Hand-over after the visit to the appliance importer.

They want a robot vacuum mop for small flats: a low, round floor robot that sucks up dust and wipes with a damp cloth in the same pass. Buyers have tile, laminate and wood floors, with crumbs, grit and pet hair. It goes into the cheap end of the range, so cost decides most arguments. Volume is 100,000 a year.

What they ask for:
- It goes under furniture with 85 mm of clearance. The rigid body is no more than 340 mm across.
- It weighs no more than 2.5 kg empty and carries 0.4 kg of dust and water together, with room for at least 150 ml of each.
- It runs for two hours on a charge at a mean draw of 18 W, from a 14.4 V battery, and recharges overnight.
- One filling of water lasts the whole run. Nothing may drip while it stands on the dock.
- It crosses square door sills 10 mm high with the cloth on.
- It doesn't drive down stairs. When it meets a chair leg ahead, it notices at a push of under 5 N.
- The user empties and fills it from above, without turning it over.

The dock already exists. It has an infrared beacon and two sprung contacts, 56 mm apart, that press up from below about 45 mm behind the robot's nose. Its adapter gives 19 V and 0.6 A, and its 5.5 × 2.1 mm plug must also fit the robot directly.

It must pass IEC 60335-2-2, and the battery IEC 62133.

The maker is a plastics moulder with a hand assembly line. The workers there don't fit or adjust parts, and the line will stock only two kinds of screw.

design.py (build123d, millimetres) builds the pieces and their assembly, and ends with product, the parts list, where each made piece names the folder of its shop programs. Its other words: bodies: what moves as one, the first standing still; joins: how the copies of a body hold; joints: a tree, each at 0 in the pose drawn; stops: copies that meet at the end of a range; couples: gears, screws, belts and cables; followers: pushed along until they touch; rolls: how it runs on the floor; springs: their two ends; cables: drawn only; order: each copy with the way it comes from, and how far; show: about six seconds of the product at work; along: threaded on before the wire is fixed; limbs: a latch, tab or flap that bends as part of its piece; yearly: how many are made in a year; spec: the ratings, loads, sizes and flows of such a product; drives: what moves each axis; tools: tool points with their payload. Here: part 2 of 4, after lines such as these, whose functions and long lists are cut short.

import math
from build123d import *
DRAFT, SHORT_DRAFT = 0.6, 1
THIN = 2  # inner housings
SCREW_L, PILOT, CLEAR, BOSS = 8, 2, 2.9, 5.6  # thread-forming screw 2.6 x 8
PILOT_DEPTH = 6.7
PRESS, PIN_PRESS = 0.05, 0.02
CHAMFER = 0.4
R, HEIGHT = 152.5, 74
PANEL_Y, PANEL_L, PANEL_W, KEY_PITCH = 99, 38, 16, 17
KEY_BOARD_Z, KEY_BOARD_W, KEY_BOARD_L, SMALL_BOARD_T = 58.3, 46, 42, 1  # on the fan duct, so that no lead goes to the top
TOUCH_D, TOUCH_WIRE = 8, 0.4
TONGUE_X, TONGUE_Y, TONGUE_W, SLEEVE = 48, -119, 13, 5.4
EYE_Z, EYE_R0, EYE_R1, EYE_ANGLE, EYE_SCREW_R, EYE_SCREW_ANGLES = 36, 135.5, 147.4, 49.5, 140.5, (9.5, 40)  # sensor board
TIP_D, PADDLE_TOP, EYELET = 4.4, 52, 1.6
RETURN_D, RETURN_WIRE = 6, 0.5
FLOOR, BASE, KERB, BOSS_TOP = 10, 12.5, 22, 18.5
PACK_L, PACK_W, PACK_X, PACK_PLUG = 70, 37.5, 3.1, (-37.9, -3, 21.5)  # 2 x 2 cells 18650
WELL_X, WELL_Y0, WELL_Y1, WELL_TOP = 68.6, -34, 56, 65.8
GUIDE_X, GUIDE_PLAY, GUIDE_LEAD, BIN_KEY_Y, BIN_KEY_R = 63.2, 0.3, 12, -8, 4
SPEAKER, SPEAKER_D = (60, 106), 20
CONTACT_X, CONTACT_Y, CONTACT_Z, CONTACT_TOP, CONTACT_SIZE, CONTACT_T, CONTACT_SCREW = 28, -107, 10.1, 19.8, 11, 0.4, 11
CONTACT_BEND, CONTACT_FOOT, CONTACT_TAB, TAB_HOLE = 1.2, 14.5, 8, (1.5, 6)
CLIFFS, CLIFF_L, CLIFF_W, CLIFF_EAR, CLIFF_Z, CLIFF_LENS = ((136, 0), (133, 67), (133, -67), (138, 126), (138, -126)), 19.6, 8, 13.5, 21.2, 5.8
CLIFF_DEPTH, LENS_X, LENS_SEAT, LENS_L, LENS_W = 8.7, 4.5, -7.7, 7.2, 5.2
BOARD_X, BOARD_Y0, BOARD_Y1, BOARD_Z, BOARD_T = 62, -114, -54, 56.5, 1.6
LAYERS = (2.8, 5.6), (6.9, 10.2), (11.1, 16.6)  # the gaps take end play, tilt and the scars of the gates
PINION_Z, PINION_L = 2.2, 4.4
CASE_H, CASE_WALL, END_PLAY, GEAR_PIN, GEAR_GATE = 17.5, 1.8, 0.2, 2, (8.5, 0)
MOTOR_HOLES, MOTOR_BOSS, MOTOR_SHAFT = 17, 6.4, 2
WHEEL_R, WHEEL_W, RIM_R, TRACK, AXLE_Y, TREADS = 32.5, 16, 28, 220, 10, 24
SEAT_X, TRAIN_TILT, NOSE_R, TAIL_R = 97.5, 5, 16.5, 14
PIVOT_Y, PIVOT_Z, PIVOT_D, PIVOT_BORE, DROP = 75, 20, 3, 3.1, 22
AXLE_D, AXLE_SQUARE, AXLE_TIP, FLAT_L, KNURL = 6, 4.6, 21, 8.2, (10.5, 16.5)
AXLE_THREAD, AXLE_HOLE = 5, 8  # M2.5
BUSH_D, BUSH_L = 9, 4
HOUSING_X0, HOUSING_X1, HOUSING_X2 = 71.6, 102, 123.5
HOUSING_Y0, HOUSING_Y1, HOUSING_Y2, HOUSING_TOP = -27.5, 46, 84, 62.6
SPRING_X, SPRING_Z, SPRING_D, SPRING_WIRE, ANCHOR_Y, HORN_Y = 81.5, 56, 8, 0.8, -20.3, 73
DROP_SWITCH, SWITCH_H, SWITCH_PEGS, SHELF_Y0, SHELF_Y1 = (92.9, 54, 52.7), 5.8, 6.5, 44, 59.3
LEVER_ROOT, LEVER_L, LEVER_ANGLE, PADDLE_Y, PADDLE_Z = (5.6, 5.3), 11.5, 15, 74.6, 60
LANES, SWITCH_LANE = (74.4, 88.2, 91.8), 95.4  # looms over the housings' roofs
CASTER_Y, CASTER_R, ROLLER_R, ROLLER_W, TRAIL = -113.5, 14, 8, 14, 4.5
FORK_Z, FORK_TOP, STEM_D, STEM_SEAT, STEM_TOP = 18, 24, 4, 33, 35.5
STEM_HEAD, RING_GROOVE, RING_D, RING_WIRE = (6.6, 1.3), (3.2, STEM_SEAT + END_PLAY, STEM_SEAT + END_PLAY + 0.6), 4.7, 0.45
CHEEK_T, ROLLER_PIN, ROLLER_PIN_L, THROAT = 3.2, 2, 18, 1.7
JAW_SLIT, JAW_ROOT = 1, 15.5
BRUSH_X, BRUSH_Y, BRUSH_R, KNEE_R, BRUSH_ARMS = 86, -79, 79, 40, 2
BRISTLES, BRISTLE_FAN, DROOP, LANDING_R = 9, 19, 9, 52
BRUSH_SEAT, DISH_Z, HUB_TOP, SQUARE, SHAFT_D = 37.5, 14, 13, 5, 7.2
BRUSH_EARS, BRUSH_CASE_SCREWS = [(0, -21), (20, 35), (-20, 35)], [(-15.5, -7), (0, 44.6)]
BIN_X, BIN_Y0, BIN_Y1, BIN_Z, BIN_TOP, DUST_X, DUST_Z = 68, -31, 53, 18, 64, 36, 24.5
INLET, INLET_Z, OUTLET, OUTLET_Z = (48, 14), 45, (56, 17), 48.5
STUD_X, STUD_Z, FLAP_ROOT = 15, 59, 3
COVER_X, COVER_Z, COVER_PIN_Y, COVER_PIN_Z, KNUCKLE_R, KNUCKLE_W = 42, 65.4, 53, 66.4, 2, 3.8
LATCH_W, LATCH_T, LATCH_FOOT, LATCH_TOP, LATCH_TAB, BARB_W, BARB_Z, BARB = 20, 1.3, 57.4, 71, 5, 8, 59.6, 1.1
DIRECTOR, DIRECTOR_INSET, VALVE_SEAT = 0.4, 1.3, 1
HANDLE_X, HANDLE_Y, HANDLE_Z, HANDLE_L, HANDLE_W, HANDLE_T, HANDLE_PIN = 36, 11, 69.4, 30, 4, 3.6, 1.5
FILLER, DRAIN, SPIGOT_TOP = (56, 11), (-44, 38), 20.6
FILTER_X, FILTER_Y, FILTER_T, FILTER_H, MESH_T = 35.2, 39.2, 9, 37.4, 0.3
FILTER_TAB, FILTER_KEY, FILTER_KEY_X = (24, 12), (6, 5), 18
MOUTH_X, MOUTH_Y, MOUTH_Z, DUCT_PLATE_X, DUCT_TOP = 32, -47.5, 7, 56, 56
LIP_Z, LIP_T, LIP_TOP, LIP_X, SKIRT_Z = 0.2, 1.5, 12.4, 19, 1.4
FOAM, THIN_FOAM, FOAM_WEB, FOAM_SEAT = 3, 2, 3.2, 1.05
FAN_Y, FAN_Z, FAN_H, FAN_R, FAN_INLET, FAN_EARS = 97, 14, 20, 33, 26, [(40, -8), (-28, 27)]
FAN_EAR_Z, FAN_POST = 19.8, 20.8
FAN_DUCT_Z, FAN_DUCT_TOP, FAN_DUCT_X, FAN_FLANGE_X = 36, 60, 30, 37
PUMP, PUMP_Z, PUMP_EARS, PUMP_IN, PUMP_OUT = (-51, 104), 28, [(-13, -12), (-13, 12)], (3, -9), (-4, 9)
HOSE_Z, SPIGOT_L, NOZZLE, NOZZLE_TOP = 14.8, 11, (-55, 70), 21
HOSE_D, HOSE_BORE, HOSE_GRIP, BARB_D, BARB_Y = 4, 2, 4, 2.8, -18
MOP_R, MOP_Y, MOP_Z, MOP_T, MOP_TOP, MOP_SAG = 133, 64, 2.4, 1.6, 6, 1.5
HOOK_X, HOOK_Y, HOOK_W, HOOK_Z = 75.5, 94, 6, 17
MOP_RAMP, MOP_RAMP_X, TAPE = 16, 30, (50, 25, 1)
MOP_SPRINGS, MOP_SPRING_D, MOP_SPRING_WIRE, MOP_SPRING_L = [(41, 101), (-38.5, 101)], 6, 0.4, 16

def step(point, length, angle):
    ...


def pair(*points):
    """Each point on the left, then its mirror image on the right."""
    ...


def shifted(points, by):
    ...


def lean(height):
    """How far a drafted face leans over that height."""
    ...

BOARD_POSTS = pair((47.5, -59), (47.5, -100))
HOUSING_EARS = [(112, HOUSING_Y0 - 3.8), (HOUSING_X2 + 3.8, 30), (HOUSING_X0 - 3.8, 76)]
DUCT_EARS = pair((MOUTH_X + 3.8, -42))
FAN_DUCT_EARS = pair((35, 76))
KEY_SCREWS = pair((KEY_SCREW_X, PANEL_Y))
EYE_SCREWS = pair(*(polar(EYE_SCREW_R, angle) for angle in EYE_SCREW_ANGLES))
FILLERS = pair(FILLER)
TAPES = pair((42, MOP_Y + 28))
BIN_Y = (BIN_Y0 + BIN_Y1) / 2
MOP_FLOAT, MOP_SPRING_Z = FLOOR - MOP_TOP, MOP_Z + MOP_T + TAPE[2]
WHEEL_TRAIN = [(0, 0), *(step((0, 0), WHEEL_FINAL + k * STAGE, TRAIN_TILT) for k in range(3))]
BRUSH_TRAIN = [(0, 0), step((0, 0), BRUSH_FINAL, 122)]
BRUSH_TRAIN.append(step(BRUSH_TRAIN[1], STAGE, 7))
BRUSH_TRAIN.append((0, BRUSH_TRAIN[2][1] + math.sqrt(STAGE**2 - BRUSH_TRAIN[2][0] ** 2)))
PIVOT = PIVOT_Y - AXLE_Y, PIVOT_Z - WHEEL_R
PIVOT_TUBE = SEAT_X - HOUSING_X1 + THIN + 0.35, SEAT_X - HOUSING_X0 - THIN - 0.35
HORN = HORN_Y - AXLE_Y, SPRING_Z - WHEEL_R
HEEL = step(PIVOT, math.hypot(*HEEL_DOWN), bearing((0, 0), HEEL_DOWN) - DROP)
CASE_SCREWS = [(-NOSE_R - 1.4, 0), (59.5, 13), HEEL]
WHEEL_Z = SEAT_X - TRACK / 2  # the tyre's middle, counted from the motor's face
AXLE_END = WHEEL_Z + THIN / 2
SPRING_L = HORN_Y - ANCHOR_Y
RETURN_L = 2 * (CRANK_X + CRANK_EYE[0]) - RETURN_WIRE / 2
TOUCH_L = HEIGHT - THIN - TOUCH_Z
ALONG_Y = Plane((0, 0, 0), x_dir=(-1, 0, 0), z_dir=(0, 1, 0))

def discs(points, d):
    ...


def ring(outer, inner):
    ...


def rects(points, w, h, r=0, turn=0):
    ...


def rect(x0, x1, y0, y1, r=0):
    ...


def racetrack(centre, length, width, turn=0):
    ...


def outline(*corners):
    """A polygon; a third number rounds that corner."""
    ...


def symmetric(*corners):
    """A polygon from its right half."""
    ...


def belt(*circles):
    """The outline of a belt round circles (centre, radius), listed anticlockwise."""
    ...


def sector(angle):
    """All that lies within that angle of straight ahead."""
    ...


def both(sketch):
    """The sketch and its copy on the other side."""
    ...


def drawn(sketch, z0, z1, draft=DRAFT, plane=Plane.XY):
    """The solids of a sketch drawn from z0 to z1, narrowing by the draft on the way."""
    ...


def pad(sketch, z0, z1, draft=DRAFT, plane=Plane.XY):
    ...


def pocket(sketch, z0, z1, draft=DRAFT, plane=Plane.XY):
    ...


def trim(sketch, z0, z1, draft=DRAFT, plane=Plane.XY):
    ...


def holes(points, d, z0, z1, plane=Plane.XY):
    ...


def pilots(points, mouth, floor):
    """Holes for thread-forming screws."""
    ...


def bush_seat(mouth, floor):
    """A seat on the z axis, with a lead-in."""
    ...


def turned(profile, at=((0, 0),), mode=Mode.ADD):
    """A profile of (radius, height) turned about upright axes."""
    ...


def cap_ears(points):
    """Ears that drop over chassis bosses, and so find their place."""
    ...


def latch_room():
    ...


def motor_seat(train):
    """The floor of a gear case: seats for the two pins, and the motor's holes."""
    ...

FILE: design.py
def case_cover(shape, train, screws):
    """The lid of a gear case: a spigot, and seats for the two pins."""
    pad(shape(0), CASE_H, CASE_H + THIN)
    pad(discs(screws, BOSS), CASE_H, CASE_H + THIN)
    pad(shape(CASE_WALL + 0.15) - shape(CASE_WALL + 1.35), CASE_H, CASE_H - 0.7, 10)
    for centre, top in zip(train[1:3], (LAYERS[2][1] + 0.5, LAYERS[1][1] + 0.2)):
        pad(discs([centre], 4.8), CASE_H, top + END_PLAY)
    pad(discs(train[1:3], 5), CASE_H + THIN, CASE_H + 3)
    pocket(discs(train[1:3], GEAR_PIN + 0.25), LAYERS[1][1], CASE_H + 1.9, 0.7)
    holes(screws, CLEAR, CASE_H - 1, CASE_H + THIN)


def wheel_case_shape(inset):
    return belt((WHEEL_TRAIN[0], NOSE_R - inset), (WHEEL_TRAIN[3], TAIL_R - inset))


def make_right_gear_case(drilled=True):
    """The wheel's gear case, which is also its suspension arm. The pivot's hole is cored with draft, and drilled out so that it bears at both ends."""
    with BuildPart() as part:
        pad(wheel_case_shape(0), CASE_H, 0)
        # Pivot tube, its web and rib, and the horn, with an eye for the spring and a paddle for the drop switch
        pad(belt((WHEEL_TRAIN[3], TAIL_R - 1), (HEEL, 2.4), (PIVOT, 4.4), ((HORN[0], 13), 2.8)), CASE_H, CASE_H - 2.5, 0)
        paddle = PADDLE_Y + 0.9 - AXLE_Y, PADDLE_Z - 0.9 - WHEEL_R
        pad(belt((PIVOT, 4.6), (step(paddle, 1, 270), 1.9)), CASE_H, CASE_H - 3, 0)
        pad(belt((HORN, 2.8), (step(HORN, 2.2, 0), 2.4)), CASE_H, CASE_H - 3, 0)
        pad(belt((paddle, 0.9), (step(paddle, 14, 270), 0.9)), CASE_H, CASE_H - 11)
        holes([HORN], EYELET, CASE_H - 3, CASE_H)
        pad(belt((WHEEL_TRAIN[3], 1.1), (PIVOT, 1.1)), CASE_H, 1)
        for end in PIVOT_TUBE:
            pad(discs([PIVOT], 7.6), CASE_H, end, 0.7)
            pocket(discs([PIVOT], PIVOT_BORE - 0.6), CASE_H, end, -DRAFT)
        if drilled:
            holes([PIVOT], PIVOT_BORE, *PIVOT_TUBE)
        pad(discs(CASE_SCREWS, BOSS), CASE_H, CASE_H - PILOT_DEPTH - 1.5)
        pocket(wheel_case_shape(CASE_WALL), CASE_H, THIN)
        pilots(CASE_SCREWS, CASE_H, CASE_H - PILOT_DEPTH)
        motor_seat(WHEEL_TRAIN)
        pad(discs([(0, 0)], BUSH_D + 3.4), 0, THIN - BUSH_L - 1.2)
        bush_seat(THIN, THIN - BUSH_L)
        holes([(0, 0)], AXLE_D + 0.8, THIN, -BUSH_L)
    return part.part


def make_right_gear_cover():
    seat = CASE_H - 0.3
    with BuildPart() as part:
        case_cover(wheel_case_shape, WHEEL_TRAIN, CASE_SCREWS)
        pad(belt((HEEL, BOSS / 2 - 0.1), (WHEEL_TRAIN[3], 6)), CASE_H, CASE_H + THIN)
        holes([HEEL], CLEAR, CASE_H, CASE_H + THIN)
        pad(discs([(0, 0)], BUSH_D + 3.4), seat, seat + BUSH_L + 1.1)
        bush_seat(seat, seat + BUSH_L)
        holes([(0, 0)], AXLE_D + 0.8, seat, seat + BUSH_L + 1.1)
    return part.part


def make_left_gear_case(drilled=True):
    with BuildPart() as part:
        add(mirror(make_right_gear_case(drilled), about=Plane.XZ, mode=Mode.PRIVATE))
    return part.part


def make_left_gear_cover():
    with BuildPart() as part:
        add(mirror(make_right_gear_cover(), about=Plane.XZ, mode=Mode.PRIVATE))
    return part.part


def housing_shape(inset):
    x0, x1, x2, y0, y1, y2 = HOUSING_X0 + inset, HOUSING_X1 - inset, HOUSING_X2 - inset, HOUSING_Y0 + inset, HOUSING_Y1 - inset, HOUSING_Y2 - inset
    r = 3.5 - inset
    return outline((x0, y0, r), (x2, y0, r), (x2, y1, r), (x1, y1), (x1, y2, r), (x0, y2, r))


def housing_body():
    with BuildPart() as part:
        pad(housing_shape(0), BASE, HOUSING_TOP)
        pad(rects([(TRACK / 2, AXLE_Y)], WHEEL_W + 7, 41, 2.5), HOUSING_TOP, WELL_TOP)
    return part.part


def motor_window():
    """The room in which the motor swings."""
    return drawn(rect(SEAT_X, HOUSING_X2 + 1, 37, PIVOT_Y - 4.6), BASE, 51)


def anchor_plan():
    return racetrack((SPRING_X, ANCHOR_Y - 1), 7.2, 4.4, 90)


def shelf_plan():
    return rect(SPRING_X + SPRING_D / 2 + 0.5, HOUSING_X1 - THIN, SHELF_Y0, SHELF_Y1)


def housing_windows():
    """Where the housing is open from outside: at the motor, over the spring's eye and over the switch's shelf."""
    return motor_window() + drawn(anchor_plan(), SPRING_Z + 1.3, HOUSING_TOP, -SHORT_DRAFT) + drawn(shelf_plan(), DROP_SWITCH[2], HOUSING_TOP, -DRAFT)


def switch_pegs():
    return shifted(pair((SWITCH_PEGS / 2, 0)), DROP_SWITCH)


def make_left_wheel_housing():
    """A slot in its roof lets the spring in from above, once the arm is on its pin."""
    roof, slot, shelf = HOUSING_TOP - THIN, SPRING_D / 2 + 0.5, DROP_SWITCH[2]
    with BuildPart() as part:
        add(housing_body())
        cap_ears(HOUSING_EARS)
        pocket(housing_shape(THIN), BASE, roof)
        pocket(rects([(TRACK / 2, AXLE_Y)], WHEEL_W + 3.6, 37.6, 1), roof, WELL_TOP)
        add(motor_window(), mode=Mode.SUBTRACT)
        pocket(rect(SPRING_X - slot, SPRING_X + slot, ANCHOR_Y - 2.4, HORN_Y + 5), roof, HOUSING_TOP, 0)
        pad(rect(SPRING_X + slot + 0.5, SEAT_X, AXLE_Y - 2.1, AXLE_Y + 0.1), roof, WHEEL_R + NOSE_R - lean(slot + 2))  # upper stop
        # The spring's eye, on a rib of the front wall
        pad(rect(SPRING_X - 2.2, SPRING_X + 2.2, HOUSING_Y0 + THIN, ANCHOR_Y - 2.4), roof, SPRING_Z - 1.3, 0)
        pad(anchor_plan(), SPRING_Z - 1.3, SPRING_Z + 1.3, 0)
        holes([(SPRING_X, ANCHOR_Y)], EYELET, SPRING_Z - 1.3, SPRING_Z + 1.3)
        # The drop switch's shelf and pegs
        pad(shelf_plan(), shelf, shelf - 1.5, 0)
        pocket(shelf_plan(), shelf, HOUSING_TOP, -DRAFT)
        pocket(rect(SPRING_X + slot, HOUSING_X1 - THIN - 1, SHELF_Y1 - 1, SHELF_Y1 + 4), roof, HOUSING_TOP, 0)  # the lever's way in
        for x, y in switch_pegs():
            turned(outline((0, shelf), (1 + PRESS / 2, shelf), (1 + PRESS / 2, shelf + 4.6), (0.7, shelf + 5.4), (0, shelf + 5.4)), [(x, y)])
        pad(rects([(x + 1.8, y) for x in LANES for y in (-15, 32, 68)], 1.1, 6), HOUSING_TOP, HOUSING_TOP + 2.6)  # guides for the looms
        holes([(PIVOT_Y, PIVOT_Z)], PIVOT_D - PIN_PRESS, HOUSING_X0 - 0.1, HOUSING_X1, Plane.YZ)
    return part.part


def make_right_wheel_housing():
    with BuildPart() as part:
        add(mirror(make_left_wheel_housing(), about=Plane.YZ, mode=Mode.PRIVATE))
    return part.part


def make_axle():
    r, thread, hole = AXLE_D / 2, AXLE_END + AXLE_THREAD, AXLE_END + AXLE_HOLE
    with BuildPart() as part:
        turned(outline((0, AXLE_END), (r - CHAMFER, AXLE_END), (r, AXLE_END + CHAMFER), (r, AXLE_TIP - CHAMFER), (r - CHAMFER, AXLE_TIP), (0, AXLE_TIP)))
        pocket(rects([(0, 0)], 2 * AXLE_D, 2 * AXLE_D) - rects([(0, 0)], AXLE_SQUARE, AXLE_SQUARE), AXLE_END, AXLE_END + FLAT_L, 0)
        turned(outline((0, AXLE_END), (1.25, AXLE_END), (1.25, thread), (1.025, thread), (1.025, hole - 0.6), (0, hole)), mode=Mode.SUBTRACT)
    return part.part


def tyre_keys(width):
    return Sketch([rects([step((0, 0), RIM_R, angle)], 3, width, turn=angle) for angle in range(30, 360, 60)])


def make_wheel_hub():
    half, centre = WHEEL_W / 2, [(0, 0)]
    with BuildPart() as part:
        for side in (1, -1):
            pad(discs(centre, 2 * RIM_R), 0, side * half, SHORT_DRAFT)
            pad(discs(centre, 2 * RIM_R + 1.2) - tyre_keys(4), 0, side * 1.5, 10)  # bead that keeps the tyre on; its gaps drive it
            pocket(discs(centre, 2 * (RIM_R - THIN)), side * half, side * THIN / 2, SHORT_DRAFT)
        pad(discs(centre, BUSH_D + 7.8), 0, -WHEEL_Z - 0.6, SHORT_DRAFT)  # collar round the case's boss: a labyrinth against hair
        pocket(discs(centre, BUSH_D + 4.5), -WHEEL_Z - 0.6, THIN / 2, SHORT_DRAFT)
        pad(discs(centre, AXLE_D + 4), 0, THIN / 2 + FLAT_L - 0.2, SHORT_DRAFT)
        mouth, square = THIN / 2 + FLAT_L - 0.2, AXLE_SQUARE - PRESS
        pocket(rects(centre, square, square, 0.3), THIN / 2, mouth, -0.55)  # the screw draws the axle tight into it
        pocket(rects(centre, square + 0.9, square + 0.9, 0.7), mouth, mouth - 0.8, 29)
        pad(discs(centre, 12) - discs(centre, 9), 0, -half + 2, SHORT_DRAFT)
        pad(Sketch([rects([step((0, 0), 16, 60 * k)], 21.5, 1.4, turn=60 * k) for k in range(6)]), 0, -half + 2)
        holes(centre, 2.8, -THIN, THIN)
    return part.part


def make_tyre():
    half, bore = WHEEL_W / 2, RIM_R - 0.5
    with BuildPart() as part:
        turned(outline((bore, -half), (WHEEL_R, -half, 1), (WHEEL_R, half, 1), (bore, half), (bore, 1.7), (bore + 0.6, 1.4), (bore + 0.6, -1.4), (bore, -1.7)))
        pad(ring(2 * RIM_R + 2, 2 * bore) & tyre_keys(3.6), -1.7, 1.7, 0)
        for side in (1, -1):
            angles = [360 * (k + 0.5 + side / 4) / TREADS for k in range(TREADS)]
            pocket(Sketch([rects([step((0, 0), WHEEL_R, angle)], 3.4, 3, turn=angle) for angle in angles]), side * 0.6, side * half, 0)
    return part.part


# Caster


def make_caster_fork():
    """The roller's pin clicks into two blind keyholes, and the whole caster pulls out of the chassis, for cleaning."""
    centre, gap = [(0, 0)], ROLLER_W / 2 + 0.3
    with BuildPart() as part:
        pad(rects(pair((gap + CHEEK_T / 2, 0)), CHEEK_T, 22), FORK_Z, 0)
        trim(outline((-9.5, FORK_Z), (-9.4, 11.2, 2), (-1, 2.8, 3), (8, 2.8, 3), (9.5, FORK_Z)), -CASTER_R, CASTER_R, 0, Plane.YZ)  # the cheeks ramp the nose over a sill
        pad(discs(centre, 2 * CASTER_R), FORK_Z, FORK_TOP - 0.5)
        pocket(discs(centre, 2 * CASTER_R - 3.4), FORK_TOP, FORK_Z + THIN)
        pad(discs(centre, STEM_D + 4), FORK_Z, FORK_TOP)
        holes(centre, STEM_D - PRESS, FORK_Z, FORK_TOP)
        keyhole = discs([(TRAIL, ROLLER_R)], ROLLER_PIN) + outline(*shifted([(THROAT / 2, ROLLER_R), (-THROAT / 2, ROLLER_R), (-THROAT / 2, ROLLER_R - 1), (-1.5, 2), (1.5, 2), (THROAT / 2, ROLLER_R - 1)], (TRAIL, 0)))
        pocket(keyhole, -ROLLER_PIN_L / 2 - 0.2, ROLLER_PIN_L / 2 + 0.2, 0, Plane.YZ)
        pocket(belt(((TRAIL, JAW_ROOT), JAW_SLIT / 2), ((TRAIL, 0), JAW_SLIT / 2 + 0.15)), -CASTER_R, CASTER_R, 0, Plane.YZ)  # a slit, narrower than the pin, lets each rear jaw spring
    return part.part


def make_caster_roller():
    half = ROLLER_W / 2
    with BuildPart() as part:
        with BuildSketch(Plane.XZ):
            with BuildLine():
                ThreePointArc((ROLLER_R - 1, -half), (ROLLER_R, 0), (ROLLER_R - 1, half))
                Polyline((ROLLER_R - 1, half), (0, half), (0, -half), (ROLLER_R - 1, -half))
            make_face()
        revolve(axis=Axis.Z)
        for side in (1, -1):
            pocket(discs([(0, 0)], 11.4) - discs([(0, 0)], 5), side * half, side * 1, 2)
        holes([(0, 0)], 2.2, -half, half)
    return part.part


def make_caster_stem():
    r, rim, foot, (groove_d, low, high) = STEM_D / 2, STEM_HEAD[0] / 2, FORK_Z - STEM_HEAD[1], RING_GROOVE
    with BuildPart() as part:
        turned(outline((0, foot), (rim, foot, 0.4), (rim, FORK_Z, 0.2), (r, FORK_Z), (r, low), (groove_d / 2, low), (groove_d / 2, high), (r, high),
                       (r, STEM_TOP - CHAMFER), (r - CHAMFER, STEM_TOP), (0, STEM_TOP)))
    return part.part


# Side brushes


def brush_case_shape(inset):
    return belt(*((BRUSH_TRAIN[k], r - inset) for k, r in ((0, 15.6), (2, 14.9), (3, TAIL_R), (1, 14.9))))


def make_brush_case():
    """It stands upside down, with the motor on its floor.."""
    with BuildPart() as part:
        pad(brush_case_shape(0), CASE_H, 0)
        for ear, root in zip(BRUSH_EARS, (BRUSH_TRAIN[0], BRUSH_TRAIN[3], BRUSH_TRAIN[3])):
            pad(belt((ear, 3.6), (root, 8)), CASE_H, CASE_H - THIN, 0)
        pad(discs(BRUSH_CASE_SCREWS, BOSS), CASE_H, CASE_H - PILOT_DEPTH - 1.5)
        pocket(brush_case_shape(CASE_WALL), CASE_H, THIN)
        pilots(BRUSH_CASE_SCREWS, CASE_H, CASE_H - PILOT_DEPTH)
        holes(BRUSH_EARS, CLEAR, CASE_H, CASE_H - THIN)
        motor_seat(BRUSH_TRAIN)
        pad(discs([(0, 0)], 7), THIN, LAYERS[2][0] - END_PLAY)
        pocket(discs([(0, 0)], 4.05), LAYERS[2][0], 1.5)
    return part.part


def make_brush_cover():
    seat, end = LAYERS[2][1] + END_PLAY, BRUSH_SEAT - DISH_Z
    with BuildPart() as part:
        case_cover(brush_case_shape, BRUSH_TRAIN, BRUSH_CASE_SCREWS)
        for top in (seat, end):
            pad(discs([(0, 0)], SHAFT_D + 3.4), CASE_H, top)
        pocket(discs([(0, 0)], SHAFT_D + 0.25), seat, end)
    return part.part


def arm_z(r):
    """Height of the line along which an arm and its tuft slope down."""
    return 7.5 - (r - 8) * math.tan(math.radians(DROOP))


def arm_section(half, *radii):
    return outline(*((r, arm_z(r) - half) for r in radii), *((r, arm_z(r) + half) for r in reversed(radii)))


def make_bristle_tuft():
    """A fan of nylon bristles along +x. They are straight and aim 4 mm under the floor; they are drawn as the floor bends them"""
    root = KNEE_R - 3, 0
    with BuildPart() as part:
        with BuildSketch():
            add(rect(KNEE_R - 5, KNEE_R + 2, -1.2, 1.2))
            for angle in (BRISTLE_FAN * (k / (BRISTLES - 1) - 0.5) for k in range(BRISTLES)):
                length = BRUSH_R - root[0]
                add(rects([step(root, length / 2, angle)], length, 1.1, turn=angle))
        extrude(amount=5)
        line = [(0, arm_z(0)), (LANDING_R, arm_z(LANDING_R)), (BRUSH_R + 1, 0.4)]
        trim(outline(*shifted(line, (0, -0.4)), *shifted(line[::-1], (0, 0.4))), -20, 20, 0, Plane.XZ)
    return part.part


def tuft_places():
    return [Rot(0, 0, 360 * k / BRUSH_ARMS) for k in range(BRUSH_ARMS)]


def make_brush_hub():
    """Two arms, moulded over the roots of their tufts."""
    floor = HUB_TOP - SQUARE - THIN
    with BuildPart() as arm:
        pad(arm_section(1.3, 8, KNEE_R + 1), -4, 4, 0, Plane.XZ)
        trim(outline((7, -3.2), (KNEE_R + 2, -2.2), (KNEE_R + 2, 2.2), (7, 3.2)), 0, HUB_TOP, 0)
        pocket(arm_section(0.4, KNEE_R - 5, KNEE_R + 2), -1.2, 1.2, 0, Plane.XZ)
    with BuildPart() as part:
        turned(outline((0, floor), (10, floor), (9.9, floor + 3, 1), (5.2, floor + 3), (5, HUB_TOP), (0, HUB_TOP)))
        add([place * arm.part for place in tuft_places()])
        pad(ring(9.4, 5.6), floor, floor - 2.3, 10)  # rim round the screw's head
        pocket(rects([(0, 0)], SQUARE + 0.15, SQUARE + 0.15, 0.5), HUB_TOP, floor + THIN)
        holes([(0, 0)], CLEAR, floor, HUB_TOP)
    return part.part


# Air path


def riser(inset):
    """The suction duct: a slot of 60 x 9.5, in which 5 l/s rise at 9 m/s, and which bends back into the bin."""
    x, neck, top = MOUTH_X - inset, INLET[0] / 2 + 3.5 - inset, DUCT_TOP - inset
    with BuildPart() as part:
        low = (x, MOUTH_Z) if inset else (x, BASE)
        pad(symmetric(low, (x - 0.25, 23 - inset / 2, 6 - inset), (neck + 0.2, 36 - inset / 2, 6 + inset), (neck, top, 4 - inset)), MOUTH_Y, WELL_Y0, 0, ALONG_Y)
        back = WELL_Y0 - inset
        trim(outline((MOUTH_Y + inset, low[1]), (back, low[1]), (back - inset * 0.28, top), (MOUTH_Y + inset + 0.6, top, 9 - inset)), -R, R, 0, Plane.YZ)
    return part.part


def inlet_window():
    return drawn(rects([(0, INLET_Z)], *INLET, 2), WELL_Y0 + FOAM_SEAT, WELL_Y0 - 3, plane=ALONG_Y)


def make_suction_duct():
    with BuildPart() as part:
        add(riser(0))
        pad(rect(-DUCT_PLATE_X, DUCT_PLATE_X, WELL_Y0 - 2.3, WELL_Y0 + 5), BASE, WELL_TOP)  # front wall of the bin well
        pad(rect(-MOUTH_X, MOUTH_X, MOUTH_Y, WELL_Y0 + 5), BASE, MOUTH_Z)
        pocket(rect(-R, R, WELL_Y0, R), 0, HEIGHT, 0)
        pad(rects([(0, INLET_Z)], *(size + 2 * FOAM_WEB + 2 for size in INLET), 5), WELL_Y0, WELL_Y0 + FOAM_SEAT, 10, ALONG_Y)
        cap_ears(DUCT_EARS)
        pocket(latch_room(), DUCT_TOP + 0.8, WELL_TOP, -DRAFT)
        pocket(outline((MOUTH_Y - 1, MOUTH_Z), (WELL_Y0 - THIN, MOUTH_Z), (MOUTH_Y, FLOOR), (MOUTH_Y - 1, FLOOR)), -R, R, 0, Plane.YZ)  # the mouth rides over a sill
        add(riser(THIN), mode=Mode.SUBTRACT)
        add(inlet_window(), mode=Mode.SUBTRACT)
    return part.part


def fan_duct_room():
    with BuildPart() as part:
        pad(belt(((FAN_DUCT_X, WELL_Y1 - 4), 1), ((0, FAN_Y), FAN_INLET / 2 + 3), ((-FAN_DUCT_X, WELL_Y1 - 4), 1)), FAN_DUCT_Z, HEIGHT, 0)
        floor = FAN_DUCT_Z + THIN
        trim(outline((WELL_Y1 - 2, floor), (FAN_Y + 20, floor + 0.7), (FAN_Y + 20, 46), (WELL_Y1 - 2, FAN_DUCT_TOP - 1.5)), -R, R, 0, Plane.YZ)
    return part.part


def make_fan_duct():
    with BuildPart() as part:
        pad(belt(((FAN_DUCT_X, WELL_Y1 - 4), 3.2), ((0, FAN_Y), FAN_INLET / 2 + 5.2), ((-FAN_DUCT_X, WELL_Y1 - 4), 3.2)), FAN_DUCT_Z, HEIGHT)
        trim(outline((WELL_Y1, FAN_DUCT_Z), (FAN_Y + 20, FAN_DUCT_Z), (FAN_Y + 20, 48), (WELL_Y1, FAN_DUCT_TOP)), -R, R, 0, Plane.YZ)
        for end in (WELL_TOP, FAN_DUCT_Z - 3):
            pad(rect(-FAN_FLANGE_X, FAN_FLANGE_X, WELL_Y1 - 5, WELL_Y1 + 2.2), FAN_DUCT_Z, end)
        pocket(rect(-R, R, -R, WELL_Y1), 0, HEIGHT, 0)
        pad(rects([(0, OUTLET_Z)], OUTLET[0] + 2 * FOAM_WEB + 7, OUTLET[1] + 2 * FOAM_WEB + 4.4, 5), WELL_Y1, WELL_Y1 - FOAM_SEAT, 10, ALONG_Y)
        pad(both(belt((FAN_DUCT_EARS[0], 3.8), ((18, FAN_DUCT_EARS[0][1]), 6))), FAN_DUCT_Z, FAN_DUCT_Z + THIN, 0)
        pad(discs(KEY_SCREWS, BOSS + 0.3), FAN_DUCT_Z + 12, KEY_BOARD_Z)
        add(fan_duct_room(), mode=Mode.SUBTRACT)
        pilots(KEY_SCREWS, KEY_BOARD_Z, KEY_BOARD_Z - SCREW_L + 0.8)
        guard = rects([(0, FAN_Y)], 1.6, FAN_INLET + 2) + rects([(0, FAN_Y)], FAN_INLET + 2, 1.6)  # keeps fingers from the impeller
        pocket(discs([(0, FAN_Y)], FAN_INLET) - guard, FAN_DUCT_Z, FAN_DUCT_Z + 4, 0)
        holes(FAN_DUCT_EARS, CLEAR, FAN_DUCT_Z, FAN_DUCT_Z + THIN)
    return part.part


def flat(sketch, thickness):
    with BuildPart() as part:
        extrude(sketch, amount=thickness, dir=(0, 0, 1))
    return part.part


def frame(w, h, web, r):
    return rects([(0, 0)], w + 2 * web, h + 2 * web, r + web) - rects([(0, 0)], w, h, r)


# The gaskets are of soft, semi-closed EPDM foam, 10 kPa at their 30% squeeze; those of inlet and outlet have a slip film on the face that the bin passes


def make_inlet_gasket():
    return flat(frame(INLET[0] + 1, INLET[1] + 1, FOAM_WEB, 1), FOAM)


def make_outlet_gasket():
    return flat(frame(OUTLET[0] + 6, OUTLET[1] + 3.6, FOAM_WEB, 1), FOAM)


def make_fan_gasket():
    return flat(ring(FAN_INLET + 1 + 2 * FOAM_WEB, FAN_INLET + 1), FOAM)


def make_cover_gasket():
    return flat(frame(2 * DUST_X, BIN_Y1 - BIN_Y0 - 7, 3.2, 1), THIN_FOAM)


def make_filter_gasket():
    return flat(frame(2 * (FILTER_X - FOAM_WEB) - 0.6, FILTER_H - 2 * FOAM_WEB - 0.6, FOAM_WEB, 1), FOAM)


def make_battery_pad():
    return flat(rects([(0, 0)], 50, 14, 2), THIN_FOAM)


def make_fan_mount():
    return flat(ring(SLEEVE + 6, SLEEVE), 1.5)


def make_felt_washer():
    return flat(ring(SHAFT_D + 6.4, SHAFT_D), 1)


def make_suction_lip():
    """A scraper behind the mouth and a skirt at each side, so that the air comes in from the front; beside the middle it lets the bristles pass."""
    x, rear = MOUTH_X + LIP_T, WELL_Y0 + LIP_T
    with BuildPart() as part:
        pad(rect(-x, x, MOUTH_Y, rear) - rect(-MOUTH_X, MOUTH_X, MOUTH_Y, WELL_Y0), SKIRT_Z, FLOOR - 0.2, 0)
        pad(rect(-MOUTH_X, MOUTH_X, WELL_Y0, rear), FLOOR - 0.2, LIP_TOP, 0)
        pad(rect(-LIP_X, LIP_X, WELL_Y0, rear), SKIRT_Z, LIP_Z, 0)
        pocket(outline((MOUTH_Y, SKIRT_Z), (MOUTH_Y + 3, SKIRT_Z), (MOUTH_Y, MOUTH_Z)), -x, x, 0, Plane.YZ)
    return part.part


# Bin and tank


def bin_shape(inset):
    """The groove in its left side takes the well's key."""
    return rect(-BIN_X + inset, BIN_X - inset, BIN_Y0 + inset, BIN_Y1 - inset, 4.2 - inset) - discs([(BIN_X, BIN_KEY_Y)], 2 * (BIN_KEY_R + inset))


def bin_face(z):
    """How far the bin's front and rear faces lie from its middle at height z."""
    return (BIN_Y1 - BIN_Y0) / 2 - lean(z - BIN_Z - THIN)


def bin_windows():
    """Inlet and stud holes at the front, outlet at the rear."""
    front = rects([(0, INLET_Z)], *INLET, 2) + discs(pair((STUD_X, STUD_Z)), 2.4)
    return drawn(front, BIN_Y0 - 1, BIN_Y0 + 3.5, 0, ALONG_Y), drawn(rects([(0, OUTLET_Z)], *OUTLET, 2), BIN_Y1 + 1, BIN_Y1 - 3.5, 0, ALONG_Y)

def make_bin_body():
    """A dust chamber in the middle; water stands on both sides of it and under its floor, and each side has its own filler and vent."""
    rim, inside = BIN_Z + THIN, bin_face(BIN_TOP) - 1.8
    with BuildPart() as part:
        pad(bin_shape(0), rim, BIN_TOP)
        with BuildPart(mode=Mode.SUBTRACT):
            pad(bin_shape(THIN), rim, BIN_TOP - THIN)
            pocket(rects([(0, BIN_Y)], 2 * (DUST_X + THIN), 100), BIN_TOP, DUST_Z - THIN)
        pocket(rects([(0, BIN_Y)], 2 * DUST_X, 2 * inside, 1), BIN_TOP, DUST_Z)
        # Filter guides with a long lead-in, and a rib that stops a filter put in upside down
        with BuildPart():
            pad(rects(pair((DUST_X - 0.8, FILTER_Y - 1.3)), 3.6, 2.6), DUST_Z, BIN_TOP - 1)
            pocket(outline((FILTER_Y, BIN_TOP - 13), (FILTER_Y, BIN_TOP), (FILTER_Y - 1.7, BIN_TOP)), -BIN_X, BIN_X, 0, Plane.YZ)
        pad(rects([(0, FILTER_Y - 6)], 1.6, 6), DUST_Z, DUST_Z + 6)
        # The latch's keeper, and the lugs of the cover's hinge
        face = BIN_Y - bin_face(BARB_Z)
        pad(outline((face + 0.2, BARB_Z), (face - BARB, BARB_Z), (face - BARB, BARB_Z + 0.8), (face + 0.2, BARB_Z + 3.4)), -BARB_W / 2, BARB_W / 2, 0, Plane.YZ)
        pin, back = (COVER_PIN_Y, COVER_PIN_Z), BIN_Y + bin_face(BIN_TOP)
        lug = discs([pin], 2 * KNUCKLE_R) + outline((back - 1, BIN_TOP - 1.8), (back, BIN_TOP - 1.8), step(pin, KNUCKLE_R, -30), step(pin, KNUCKLE_R, 150), (back - 3.5, BIN_TOP - 1))
        for side in (1, -1):
            pad(lug - discs([pin], HANDLE_PIN + 0.2), side * (COVER_X + 0.25), side * (COVER_X + 0.25 + KNUCKLE_W), 0, Plane.YZ)
        for window in bin_windows():
            add(window, mode=Mode.SUBTRACT)
        holes(FILLERS, 9, BIN_TOP - THIN, BIN_TOP)
    return part.part


def make_tank_floor(welded=True):
    """It is moulded with a 60 degree energy director, which the ultrasonic weld melts down into the seam and the gap beside the tongue."""
    top = BIN_Z + THIN
    with BuildPart() as part:
        pad(bin_shape(0), top, BIN_Z, 27)  # the bevel leads the bin in between the gaskets
        pad(bin_shape(THIN + 0.15) - bin_shape(THIN + 1.45), top, top + 1.4, 5)  # tongue that locates the weld
        if welded:
            pad(bin_shape(THIN) - bin_shape(THIN + 0.5), top, top + 0.55, 0)
        else:
            pad(bin_shape(DIRECTOR_INSET - 0.7 * DIRECTOR) - bin_shape(DIRECTOR_INSET + 0.7 * DIRECTOR), top, top + DIRECTOR, 30)
        holes([DRAIN], 7, BIN_Z, top)
        pocket(discs([DRAIN], 11), top, BIN_Z + VALVE_SEAT, 10)  # the valve lies flush, so that the tank runs dry
    return part.part


def latch_section(*corners):
    """Corners as (distance ahead of the bin's front face, height)."""
    return outline(*((BIN_Y - bin_face(BARB_Z) - ahead, *rest) for ahead, *rest in corners))


def barb_room():
    """The steel that forms the barb comes down between the latch's straps."""
    return drawn(latch_section((-2, BARB_Z - 0.05), (5, BARB_Z - 0.05), (5, HEIGHT), (-2, HEIGHT)), -BARB_W / 2, BARB_W / 2, 0, Plane.YZ)


def make_bin_cover():
    """It swings up on two pins at the rear, as far as its heel meets the bin. Lifting the tab at the front lets its one latch go."""
    top, front, pin = COVER_Z + THIN, BIN_Y - bin_face(BARB_Z) - 0.2, (COVER_PIN_Y, COVER_PIN_Z)
    inner, outer = BARB + 0.3, BARB + 0.3 + LATCH_T
    with BuildPart() as part:
        # Latch: two straps rise from the plate and turn down to a bar with the barb and the tab
        pad(latch_section((0.2 - LATCH_T, top), (0.2, top), (0.25, LATCH_TOP - LATCH_T, 0.5), (inner - 0.05, LATCH_TOP - LATCH_T, 0.5), (inner + 0.05, LATCH_FOOT), (outer + LATCH_TAB, LATCH_FOOT),
                          (outer + LATCH_TAB, LATCH_FOOT + 1.6), (outer + 0.1, LATCH_FOOT + 1.6), (outer - 0.05, LATCH_TOP, 1.7), (0.25 - LATCH_T, LATCH_TOP, 1.7)), -LATCH_W / 2, LATCH_W / 2, 0, Plane.YZ)
        pad(latch_section((inner + 0.1, LATCH_FOOT), (inner + 0.1, BARB_Z), (0.25, BARB_Z), (0.25, BARB_Z - 0.6), (inner - 0.1, LATCH_FOOT)), -BARB_W / 2, BARB_W / 2, 0, Plane.YZ)
        add(barb_room(), mode=Mode.SUBTRACT)
        pad(rect(-COVER_X, COVER_X, front, COVER_PIN_Y), COVER_Z, top, 0)
        pad(rects(pair((DUST_X - 1.1, BIN_Y - 5)), 1.4, 56), COVER_Z, COVER_Z - 3)
        pad(rects(pair((20, FILTER_Y + FILTER_T / 2)), 1.4, 6), COVER_Z, DUST_Z + FILTER_H + 0.2)  # ribs that keep the filter down
        # Heel and knuckles
        pad(outline(*shifted([(0, -1), (0.7, 0), (3, 0), (3, 1.8), (0, 1.8), (-1.5, 1)], pin)), KNUCKLE_W - COVER_X, COVER_X - KNUCKLE_W, 0, Plane.YZ)
        for side in (1, -1):
            pad(discs([pin], 2 * KNUCKLE_R), side * COVER_X, side * (COVER_X - KNUCKLE_W), 0, Plane.YZ)
            holes([pin], HANDLE_PIN - PIN_PRESS, side * COVER_X, side * (COVER_X - KNUCKLE_W - 0.3), Plane.YZ)
        # Lugs and rests for the handle
        pad(rects(pair((HANDLE_X - HANDLE_W - 2.1, HANDLE_Y)), 3.7, 6), top, HANDLE_Z + HANDLE_T / 2)
        holes([(HANDLE_Y, HANDLE_Z)], HANDLE_PIN - PIN_PRESS, -HANDLE_X, HANDLE_X, Plane.YZ)
        pad(rects(pair(*((20, HANDLE_Y + side * (HANDLE_L - 2.5)) for side in (1, -1))), 3, 4), top, HANDLE_Z - HANDLE_T / 2)
    return part.part


def make_bin_handle():
    """A folding bail; its hinge is the x axis."""
    r = HANDLE_T / 2
    with BuildPart() as part:
        pad(racetrack((r - (HANDLE_L + r) / 2, 0), HANDLE_L + r, HANDLE_T), -HANDLE_X, HANDLE_X, 0, Plane.YZ)
        inner = HANDLE_X - HANDLE_W
        trim(symmetric((HANDLE_X, 2 * r), (HANDLE_X, -HANDLE_L - 1, 7)) - symmetric((inner, 2 * r), (inner, 5 - HANDLE_L, 3)), -r, r, 0)
        holes([(0, 0)], HANDLE_PIN + 0.2, -HANDLE_X, HANDLE_X, Plane.YZ)
    return part.part


def make_filter_frame():
    """It lies with its grid at z = 0: that side bears the pleats and seals on the bin's rear wall. Two wedges meet the drafted guides.
    On the dust side it has a pull tab at the top, and at the foot a key that won't enter back to front."""
    with BuildPart() as part:
        pad(rects([(0, 0)], 2 * FILTER_X, FILTER_H, 1.5), FILTER_T, 0)
        pocket(rects([(0, 0)], 2 * FILTER_X - 3.6, FILTER_H - 3.6), FILTER_T, 1.5)
        with BuildSketch() as grid:
            with GridLocations(21.5, 16, 3, 2):
                RectangleRounded(19.5, 14, 1)
        pocket(grid.sketch, 0, 1.5, 0)
        edge = FILTER_H / 2
        for side in (1, -1):
            pad(outline((-edge + 8, FILTER_T), (edge - 2, FILTER_T), (edge - 2, FILTER_T + 0.7), (edge - 12, FILTER_T + 0.55)), side * (FILTER_X - 1.6), side * (FILTER_X - 0.2), 0, Plane.YZ)
        pad(rects([(0, edge - 0.9)], FILTER_TAB[0], 1.8), FILTER_T, FILTER_T + FILTER_TAB[1])
        pad(rects([(FILTER_KEY_X, 0.9 - edge)], FILTER_KEY[0], 1.8), FILTER_T, FILTER_T + FILTER_KEY[1])
    return part.part


def make_inlet_flap():
    """It hangs on two barbed studs, and lifts in the draught."""
    with BuildPart() as part:
        pad(rect(-INLET[0] / 2 - 2.5, INLET[0] / 2 + 2.5, INLET_Z - INLET[1] / 2 - STUD_Z - 2, 2.2, 1.5), 0, -0.8, 0)
        turned(outline((0, 0), (1.3, 0), (1.3, 1.9), (1.8, 1.9), (1.8, 2.2), (0.9, 3.1), (0, 3.1)), pair((STUD_X, 0)))
    return part.part


def make_fill_plug():
    with BuildPart() as part:
        turned(outline((0.65, 1.5), (6.5, 1.5, 0.5), (6.5, 0), (4.75, 0), (4.75, -THIN), (5.1, -THIN - 0.3), (4.1, -4.5), (2.9, -4.5), (3, 0), (0.65, 0)))  # with a bead and a vent
        pad(racetrack((0, 8), 10, 6, 90), 0, 1.5, 0)
    return part.part


def spigot_bore():
    return drawn(discs([(0, HOSE_Z)], 1.25), SPIGOT_L, 0, plane=ALONG_Y)


def make_water_spigot():
    """It opens the tank's valve, and leads to the pump's hose."""
    with BuildPart() as part:
        turned(outline((0, FLOOR), (2, FLOOR), (2, BASE), (2.6, BASE), (2.6, HOSE_Z), (2.55, HOSE_Z + 1.7), (2, HOSE_Z + 1.7), (1.9, SPIGOT_TOP - 1), (1.5, SPIGOT_TOP), (0, SPIGOT_TOP)))
        pad(discs([(0, HOSE_Z)], 3.4), 0, SPIGOT_L, 0.7, ALONG_Y)  # for hose 2 x 4
        holes([(0, 0)], 2, HOSE_Z - 1, SPIGOT_TOP)
        add(spigot_bore(), mode=Mode.SUBTRACT)
    return part.part


# Mop


def mop_shape(inset):
    with BuildSketch() as sketch:
        Circle(MOP_R - inset)
        add(rect(-R, R, -R, MOP_Y + inset), mode=Mode.SUBTRACT)
        fillet(sketch.vertices().group_by(Axis.Y)[0], 6 - inset)
    return sketch.sketch


def hook_windows():
    return rects(pair((HOOK_X + 1.1, HOOK_Y)), 2.2, HOOK_W + 0.4)


def mop_ramp():
    """What lies under the ramps, from the side."""
    return outline((MOP_Y, MOP_Z), (MOP_Y - MOP_RAMP, FLOOR - 1), (MOP_Y - MOP_RAMP - 2, FLOOR - 1), (MOP_Y - MOP_RAMP - 3, MOP_Z))


def make_mop_bracket():
    """It floats on its two hooks, so that it doesn't prop the tail on a sill. The springs' pegs stand off the hooks' line, and let it on one way only."""
    top, outlets = MOP_Z + MOP_T, [(x, NOZZLE[1]) for x in range(-90, 91, 20)]
    with BuildPart() as part:
        pad(mop_shape(0), MOP_Z, MOP_TOP)
        pocket(mop_shape(1.6), MOP_TOP, top)
        pad(rects([(0, NOZZLE[1] + 4)], 206, 1.3), top, MOP_TOP)  # a trough, which fills before it spills over the collars of all ten outlets
        pad(rects(pair((102.3, NOZZLE[1] - 0.3)), 1.3, 9.6), top, MOP_TOP)
        pad(discs(outlets, 3.9), top, top + 0.6)
        holes(outlets, 1.5, MOP_Z, top + 1)
        pad(rects(TAPES, TAPE[0] + 4, TAPE[1] + 4, 4), top, MOP_SPRING_Z)
        pocket(rects(TAPES, TAPE[0] + 0.6, TAPE[1] + 0.6, 2.3), MOP_Z, MOP_Z + TAPE[2], 0)
        with BuildPart():  # two ramps lead a sill under the cloth
            pad(rects(pair((MOP_RAMP_X, MOP_Y + 0.5 - MOP_RAMP / 2)), THIN, MOP_RAMP + 1), MOP_Z, FLOOR)
            pocket(mop_ramp(), -R, R, 0, Plane.YZ)
        pad(rects([(0, MOP_Y + 39)], 1.3, 58), top, MOP_TOP)
        pad(rects([(0, MOP_Y + 45)], 148, 1.3), top, MOP_TOP)
        pad(discs(MOP_SPRINGS, MOP_SPRING_D - 2 * MOP_SPRING_WIRE + 0.04), MOP_SPRING_Z, MOP_SPRING_Z + 6, 2)  # the end coils grip them
        pocket(discs(MOP_SPRINGS, 2.4), MOP_Z + TAPE[2], MOP_SPRING_Z + 4.5, 2)
        with BuildPart():
            hook = [(-1.6, top), (0, top), (0.15, HOOK_Z), (1, HOOK_Z + 0.6), (1, HOOK_Z + 1), (-0.3, HOOK_Z + 3.4), (-1.3, HOOK_Z + 3.4)]
            pad(both(outline(*((HOOK_X + x, z) for x, z in hook))), MOP_Y, MOP_R, 0, ALONG_Y)
            trim(rects([(0, HOOK_Y)], 2 * R, HOOK_W), top, KERB)
        pocket(hook_windows(), MOP_Z, top, 0)
    return part.part


def make_mop_cloth():
    """Two springs and the bracket's weight press it on the floor with 2 N."""
    return flat(mop_shape(-1), MOP_Z)


# Boards, sensors and contacts


def make_main_board():
    return flat(rect(-BOARD_X, BOARD_X, BOARD_Y0, BOARD_Y1, 3) - discs(BOARD_POSTS, CLEAR), BOARD_T)


def make_key_board():
    return flat(rects([(0, 0)], KEY_BOARD_W, KEY_BOARD_L, 3) - discs(shifted(KEY_SCREWS, (0, -PANEL_Y)), CLEAR), SMALL_BOARD_T)


def make_bumper_board():
    return flat((ring(2 * EYE_R1, 2 * EYE_R0) & sector(EYE_ANGLE)) - discs(EYE_SCREWS, CLEAR), SMALL_BOARD_T)


def make_cliff_board():
    return flat(rects([(0, 0)], 2 * CLIFF_EAR + 7, CLIFF_W, 2) - discs(pair((CLIFF_EAR, 0)), CLEAR), SMALL_BOARD_T)


def make_cliff_housing():
    """A black holder with one tunnel for the emitter and one for the phototransistor; z = 0 is the underside of its ears."""
    tunnels = pair((LENS_X, 0))
    with BuildPart() as part:
        pad(rects([(0, 0)], CLIFF_L, CLIFF_W, 1.4), 0, -CLIFF_DEPTH)
        pad(rects([(0, 0)], 2 * CLIFF_EAR + 7, CLIFF_W, 2), 0, 1.5, 0)
        pocket(rects(tunnels, LENS_L + 0.15, LENS_W + 0.15, 0.5), LENS_SEAT, 1.5, -DRAFT)
        pocket(rects(pair((LENS_X + LENS_L / 2, 0)), 1, 2.6), LENS_SEAT, 1.5, -DRAFT)  # room for the scars of the lenses' gates
        pocket(rects(tunnels, LENS_L - 1, LENS_W - 1, 0.5), LENS_SEAT, -CLIFF_DEPTH, 0)
        holes(pair((CLIFF_EAR, 0)), CLEAR, 0, 1.5)
    return part.part


def make_cliff_lens():
    """It closes one tunnel. Its prism turns the beam 22 degrees inward, so that the two beams cross at the floor and miss each other over a drop."""
    foot, crest = 1, 3.85
    with BuildPart() as part:
        pad(rects([(0, 0)], LENS_L, LENS_W, 0.5), 0, foot, 0)
        pad(rects([(0, 0)], LENS_L - 1.2, LENS_W - 1.2, 0.5), 0, -CLIFF_DEPTH - LENS_SEAT, 0)
        pad(outline(*shifted([(2.1, foot), (-2, crest), (-2.6, crest), (-2.7, foot)], (CLIFF_LENS - LENS_X, 0))), -2.2, 2.2, 0, Plane.XZ)
    return part.part


def make_charging_plate():
    """A face under the floor, a leg with a screw flange, and a solder tab; z = 0 is the face."""
    half, t, r, flange = CONTACT_SIZE / 2, CONTACT_T, CONTACT_BEND, CONTACT_TOP - CONTACT_Z
    with BuildPart() as part:
        pad(outline((-half - t, CONTACT_TAB), (-half - t, 0, r + t), (half + t, 0, r + t), (half + t, flange, r), (CONTACT_FOOT, flange), (CONTACT_FOOT, flange + t),
                    (half, flange + t, r + t), (half, t, r), (-half, t, r), (-half, CONTACT_TAB)), -half, half, 0, Plane.XZ)
        holes([(CONTACT_SCREW, 0)], CLEAR, flange, flange + t)
        holes([(0, TAB_HOLE[1])], TAB_HOLE[0], -half - t, -half, Plane.YZ)
    return part.part


# Springs
# Each is drawn as a tube of its fitted length; the hooks, which pass through closed eyes, and the touch springs' solder legs are left off


def make_suspension_spring():
    return flat(ring(SPRING_D, SPRING_D - 2 * SPRING_WIRE), SPRING_L)


def make_bumper_spring():
    return flat(ring(RETURN_D, RETURN_D - 2 * RETURN_WIRE), RETURN_L)


def make_mop_spring():
    return flat(ring(MOP_SPRING_D, MOP_SPRING_D - 2 * MOP_SPRING_WIRE), MOP_SPRING_L)


def make_touch_spring():
    return flat(ring(TOUCH_D, TOUCH_D - 2 * TOUCH_WIRE), TOUCH_L)


# Bought parts


def lathed(*corners):
    with BuildPart() as part:
        turned(outline(*corners))
    return part.part


def pan_head(d, length, head, height, point):
    with BuildPart() as part:
        turned(outline((0, -length), (point[0], -length), (d / 2, point[1] - length), (d / 2, 0), (head / 2, 0), (head / 2, height, 1.1), (0, height)))
        for turn in (0, 90):
            pocket(rects([(0, 0)], 2.6, 0.6, turn=turn), height, height - 1.2, 0)
    return part.part


def make_tapping_screw():
    return pan_head(2.6, SCREW_L, 4.9, 2.16, (0.25, 2.08))


def make_machine_screw():
    return pan_head(2.5, 5, 5, 2.1, (0.95, 0.3))


def make_dowel(d, length):
    return lathed((0, 0), (0.4 * d, 0), (d / 2, d / 10), (d / 2, length - d / 10), (0.4 * d, length), (0, length))


def make_bush():
    bore, r = AXLE_D / 2 + 0.02, BUSH_D / 2
    return lathed((bore + 0.3, 0), (r - 0.3, 0), (r, 0.3), (r, BUSH_L - 0.3), (r - 0.3, BUSH_L), (bore + 0.3, BUSH_L), (bore, BUSH_L - 0.3), (bore, 0.3))


def make_magnet():
    return lathed((0, 0), (2.85, 0), (3, 0.2), (3, 2.8), (2.85, 3), (0, 3))


def make_grip_ring():
    """A split ring, as on a furniture castor's stem: it closes into its groove to pass the bore."""
    with BuildPart() as part:
        with BuildSketch(Plane.XZ):
            with Locations(((RING_D - RING_WIRE) / 2, 0)):
                Circle(RING_WIRE / 2)
        revolve(axis=Axis.Z, revolution_arc=295)
    return part.part


def make_motor_can(d, length, encoder=False):
    """The fixed part of a brushed motor: its face is z = 0, with two M2.5 holes."""
    with BuildPart() as part:
        turned(outline((1.05, 1.7), (MOTOR_BOSS / 2, 1.7), (MOTOR_BOSS / 2, 0), (d / 2, 0, 1), (d / 2, -length, 0.6), (1.05, -length), (1.05, 3 - length),
                       (d / 2 - 3.4, 3 - length), (d / 2 - 3.4, -4), (1.05, -4)))
        holes(pair((MOTOR_HOLES / 2, 0)), 2.5, 0, -3.8)
        if encoder:  # Hall board with its socket
            pad(ring(d - 2, 6), -length, -length - 1.6, 0)
            pad(rects([(8.6, 0)], 3.6, 12), -length - 1.6, -length - 5, 0)
        else:  # solder tags
            pad(rects(pair((d / 2 - 5, 0)), 0.6, 2.6), -length, -length - 3, 0)
    return part.part


def make_motor_rotor(d, length, encoder=False):
    """Armature and knurled shaft, with the encoder's magnet disc on its tail."""
    core, tail = d / 2 - 3.8, -length - 2.6
    end = [(1, tail), (6, tail), (6, tail - 2.5), (0, tail - 2.5)] if encoder else [(1, 0.5 - length), (0, 0.5 - length)]
    return lathed((0, PINION_Z + PINION_L + 0.3), (0.8, PINION_Z + PINION_L + 0.3), (1.02, PINION_Z + PINION_L), (1.02, PINION_Z), (1, PINION_Z), (1, -4.1), (core, -4.1), (core, 6 - length),
                  (2.5, 6 - length), (2.5, 3.1 - length), (1, 3.1 - length), *end)


def make_blower_housing():
    """Volute with its outlet, ears and stator; z = 0 is its underside."""
    middle, ear = (1.5, -1.5), FAN_EAR_Z - FAN_Z
    with BuildPart() as part:
        pad(discs([middle], 2 * FAN_R), 0, FAN_H, 0)
        pad(rect(14, middle[0] + FAN_R, middle[1], FAN_R), 0, FAN_H, 0)
        for point in FAN_EARS:
            pad(belt((point, 5.5), ((0, 0), 10)), ear, FAN_POST - FAN_Z, 0)
        pocket(discs([middle], 2 * FAN_R - 3), 1.5, FAN_H - 1.5, 0)
        pocket(rect(15.5, middle[0] + FAN_R - 1.5, middle[1], FAN_R), 1.5, FAN_H - 1.5, 0)
        holes([(0, 0)], FAN_INLET, FAN_H - 1.5, FAN_H)
        holes(FAN_EARS, SLEEVE + 0.4, ear, FAN_H)
        turned(outline((1.55, 1.5), (9, 1.5), (9, 9), (1.55, 9)))
    return part.part


def make_blower_impeller():
    with BuildPart() as part:
        turned(outline((0, 2), (1.5, 2), (1.5, 9.1), (9.4, 9.1), (9.4, 2.5), (27, 2.5), (27, 3.5), (11, 3.5), (11, 10.5, 1), (0, 12)))
        pad(Sketch([rects([step((0, 0), 20, 40 * k)], 14, 1, turn=40 * k - 40) for k in range(9)]), 3.5, FAN_H - 3.5, 0)
        pad(ring(54, FAN_INLET + 1), FAN_H - 3.5, FAN_H - 2.5, 0)
    return part.part


def make_pump():
    """A peristaltic head on a small gear motor, about its axis along x."""
    foot = BOSS_TOP - PUMP_Z
    with BuildPart() as part:
        pad(discs([(0, 0)], 26), -7, 6, 0, Plane.YZ)
        pad(rects([(0, 0)], 12, 10, 3), -7, -30, 0, Plane.YZ)
        pad(rect(-17, -6, -16, 16, 3), foot, foot + THIN, 0)
        holes(PUMP_EARS, CLEAR, foot, foot + THIN)
        ports = [(-x, z) for x, z in (PUMP_IN, PUMP_OUT)]
        pad(discs(ports, BARB_D), -5, BARB_Y, 0, ALONG_Y)
        holes(ports, 1.6, 0, BARB_Y, ALONG_Y)
        pocket(belt(*((port, 0.9) for port in ports)), 0, -1.8, 0, ALONG_Y)
    return part.part


def make_hose(corners, barbs):
    """Silicone hose 2 x 4, as its ends are stretched over two barbs."""
    with BuildPart() as part:
        with BuildLine() as path:
            FilletPolyline(*corners, radius=3 * HOSE_D)
        ends = [Plane(corners[k], z_dir=Vector(corners[on]) - Vector(corners[k])) for k, on in ((0, 1), (-1, -2))]
        sweep(ends[0] * ring(HOSE_D, HOSE_BORE), path=path.line)
        for end, barb in zip(ends, barbs):
            pad(discs([(0, 0)], barb + 1.3), 0, HOSE_GRIP + 1, 0, end)
            holes([(0, 0)], barb - 0.2, 0, HOSE_GRIP + 0.1, end)
            holes([(0, 0)], HOSE_BORE, 0, HOSE_GRIP + 1, end)
    return part.part


def make_suction_hose():
    x, y, z = PUMP[0] + PUMP_IN[0], PUMP[1] + BARB_Y + HOSE_GRIP, PUMP_Z + PUMP_IN[1]
    return make_hose([(DRAIN[0], DRAIN[1] + SPIGOT_L - HOSE_GRIP, HOSE_Z), (DRAIN[0], WELL_Y1 + 8, HOSE_Z), (x, y - 10, z), (x, y, z)], (3.2, BARB_D))


def make_delivery_hose():
    z = PUMP_Z + PUMP_OUT[1]
    return make_hose([(NOZZLE[0], PUMP[1] + BARB_Y + HOSE_GRIP, z), (*NOZZLE, z), (*NOZZLE, NOZZLE_TOP - HOSE_GRIP)], (BARB_D, 2.6))


def make_battery_pack():
    """Its socket is on one end. The lead lies in a loop beside it, and follows it 70 mm out of the bay to be unplugged."""
    with BuildPart() as part:
        pad(rects([(0, PACK_W / 2)], PACK_W, PACK_W, 9.2), -PACK_L / 2, PACK_L / 2, 0, Plane.YZ)
        fillet(part.faces().filter_by(Axis.X).edges(), 1)
        pad(rects([PACK_PLUG[:2]], 5.8, 10), PACK_PLUG[2], PACK_PLUG[2] - 7, 0)
    return part.part


def make_rocker():
    with BuildPart() as part:
        pad(rects([(0, 0)], 19, 12.7), 0, -11, 0)
        pad(rects([(0, 0)], 21, 15), 0, 2, 0)
        pad(outline((-8.3, 2), (8.3, 2), (8.3, 5.1), (0, 3.3), (-8.3, 3.1)), -5, 5, 0, Plane.XZ)
        pad(rects(pair((3.5, 0)), 0.8, 4.8), -11, -17.1, 0)
    return part.part


def make_jack():
    """For a 5.5 x 2.1 plug; its thread is M8 x 1."""
    return lathed((0, -13), (3.25, -13), (3.25, -8), (4, -8), (4, 0), (5, 0), (5, 2), (2.85, 2), (2.85, -7), (1, -7), (1, 1), (0, 1))


def make_jack_nut():
    with BuildPart() as part:
        with BuildSketch():
            RegularPolygon(6.5, 6, major_radius=False)
            Circle(4, mode=Mode.SUBTRACT)
        extrude(amount=4)
        turned(outline((0, 0), (6.5, 0), (7.6, 0.8), (7.6, 3.2), (6.5, 4), (0, 4)), mode=Mode.INTERSECT)
    return part.part


def make_speaker():
    r = SPEAKER_D / 2
    return lathed((0, 1), (r - 1.5, 0.6), (r - 1.5, 0), (r, 0), (r, 3), (5.5, 3.5), (5.5, 5), (0, 5))


def make_light_gate():
    """A slotted optical switch that hangs under the main board."""
    with BuildPart() as part:
        pad(rects([(0, 0)], 6.4, 13), 0, -10.5, 0)
        pocket(rects([(0, 0)], 7, 5), -3, -10.5, 0)
    return part.part


def make_drop_switch():
    """A subminiature lever switch on its side, with its lever toward +y; the origin is between its two holes."""
    with BuildPart() as part:
        pad(rect(-6.4, 6.4, -1.5, 5), -SWITCH_H / 2, SWITCH_H / 2, 0)
        pad(rects([(x, -3.25) for x in (-5.08, 0, 5.08)], 0.4, 3.5), -0.45, 0.45, 0)
        for side in (1, -1):
            pad(rects([LEVER_ROOT], 1.6, 1.2), side * 1.6, side * 2.4, 0)
        holes(pair((SWITCH_PEGS / 2, 0)), 2, -SWITCH_H / 2, SWITCH_H / 2)
    return part.part


def make_drop_lever():
    with BuildPart() as part:
        pad(belt((LEVER_ROOT, 0.2), (step(LEVER_ROOT, LEVER_L, 180 - LEVER_ANGLE), 0.2)), -1.5, 1.5, 0)
        pad(discs([LEVER_ROOT], 0.5), -1.6, 1.6, 0)
    return part.part


def make_outlet_valve():
    """A cross-slit valve, as the spigot holds it open; z = 0 is the tank's underside."""
    return lathed((1.7, -1), (5.5, -1), (5.5, 0), (3.7, 0), (3.7, VALVE_SEAT), (4.2, VALVE_SEAT), (3.2, THIN + 0.2), (1.7, THIN + 0.2))


def make_filter_pleats():
    half, count = FILTER_X - 1.95, 48
    folds = [(-half + 2 * half * k / count, 1.5 if k % 2 else FILTER_T - MESH_T - 0.9) for k in range(count + 1)]
    with BuildPart() as part:
        pad(outline(*folds, *((x, z + 0.9) for x, z in reversed(folds))), -FILTER_H / 2 + 1.95, FILTER_H / 2 - 1.95, 0, Plane.XZ)
    return part.part


def make_filter_mesh():
    return flat(rects([(0, 0)], 2 * FILTER_X - 3.7, FILTER_H - 3.7), MESH_T)


def make_hook_tape():
    return flat(rects([(0, 0)], *TAPE[:2], 2), TAPE[2])


# Places


def down(points, z):
    """Places for screws that are driven downward."""
    return [Pos(*point, z) for point in points]


def up(points, z):
    return [Pos(*point, z) * Rot(180, 0, 0) for point in points]
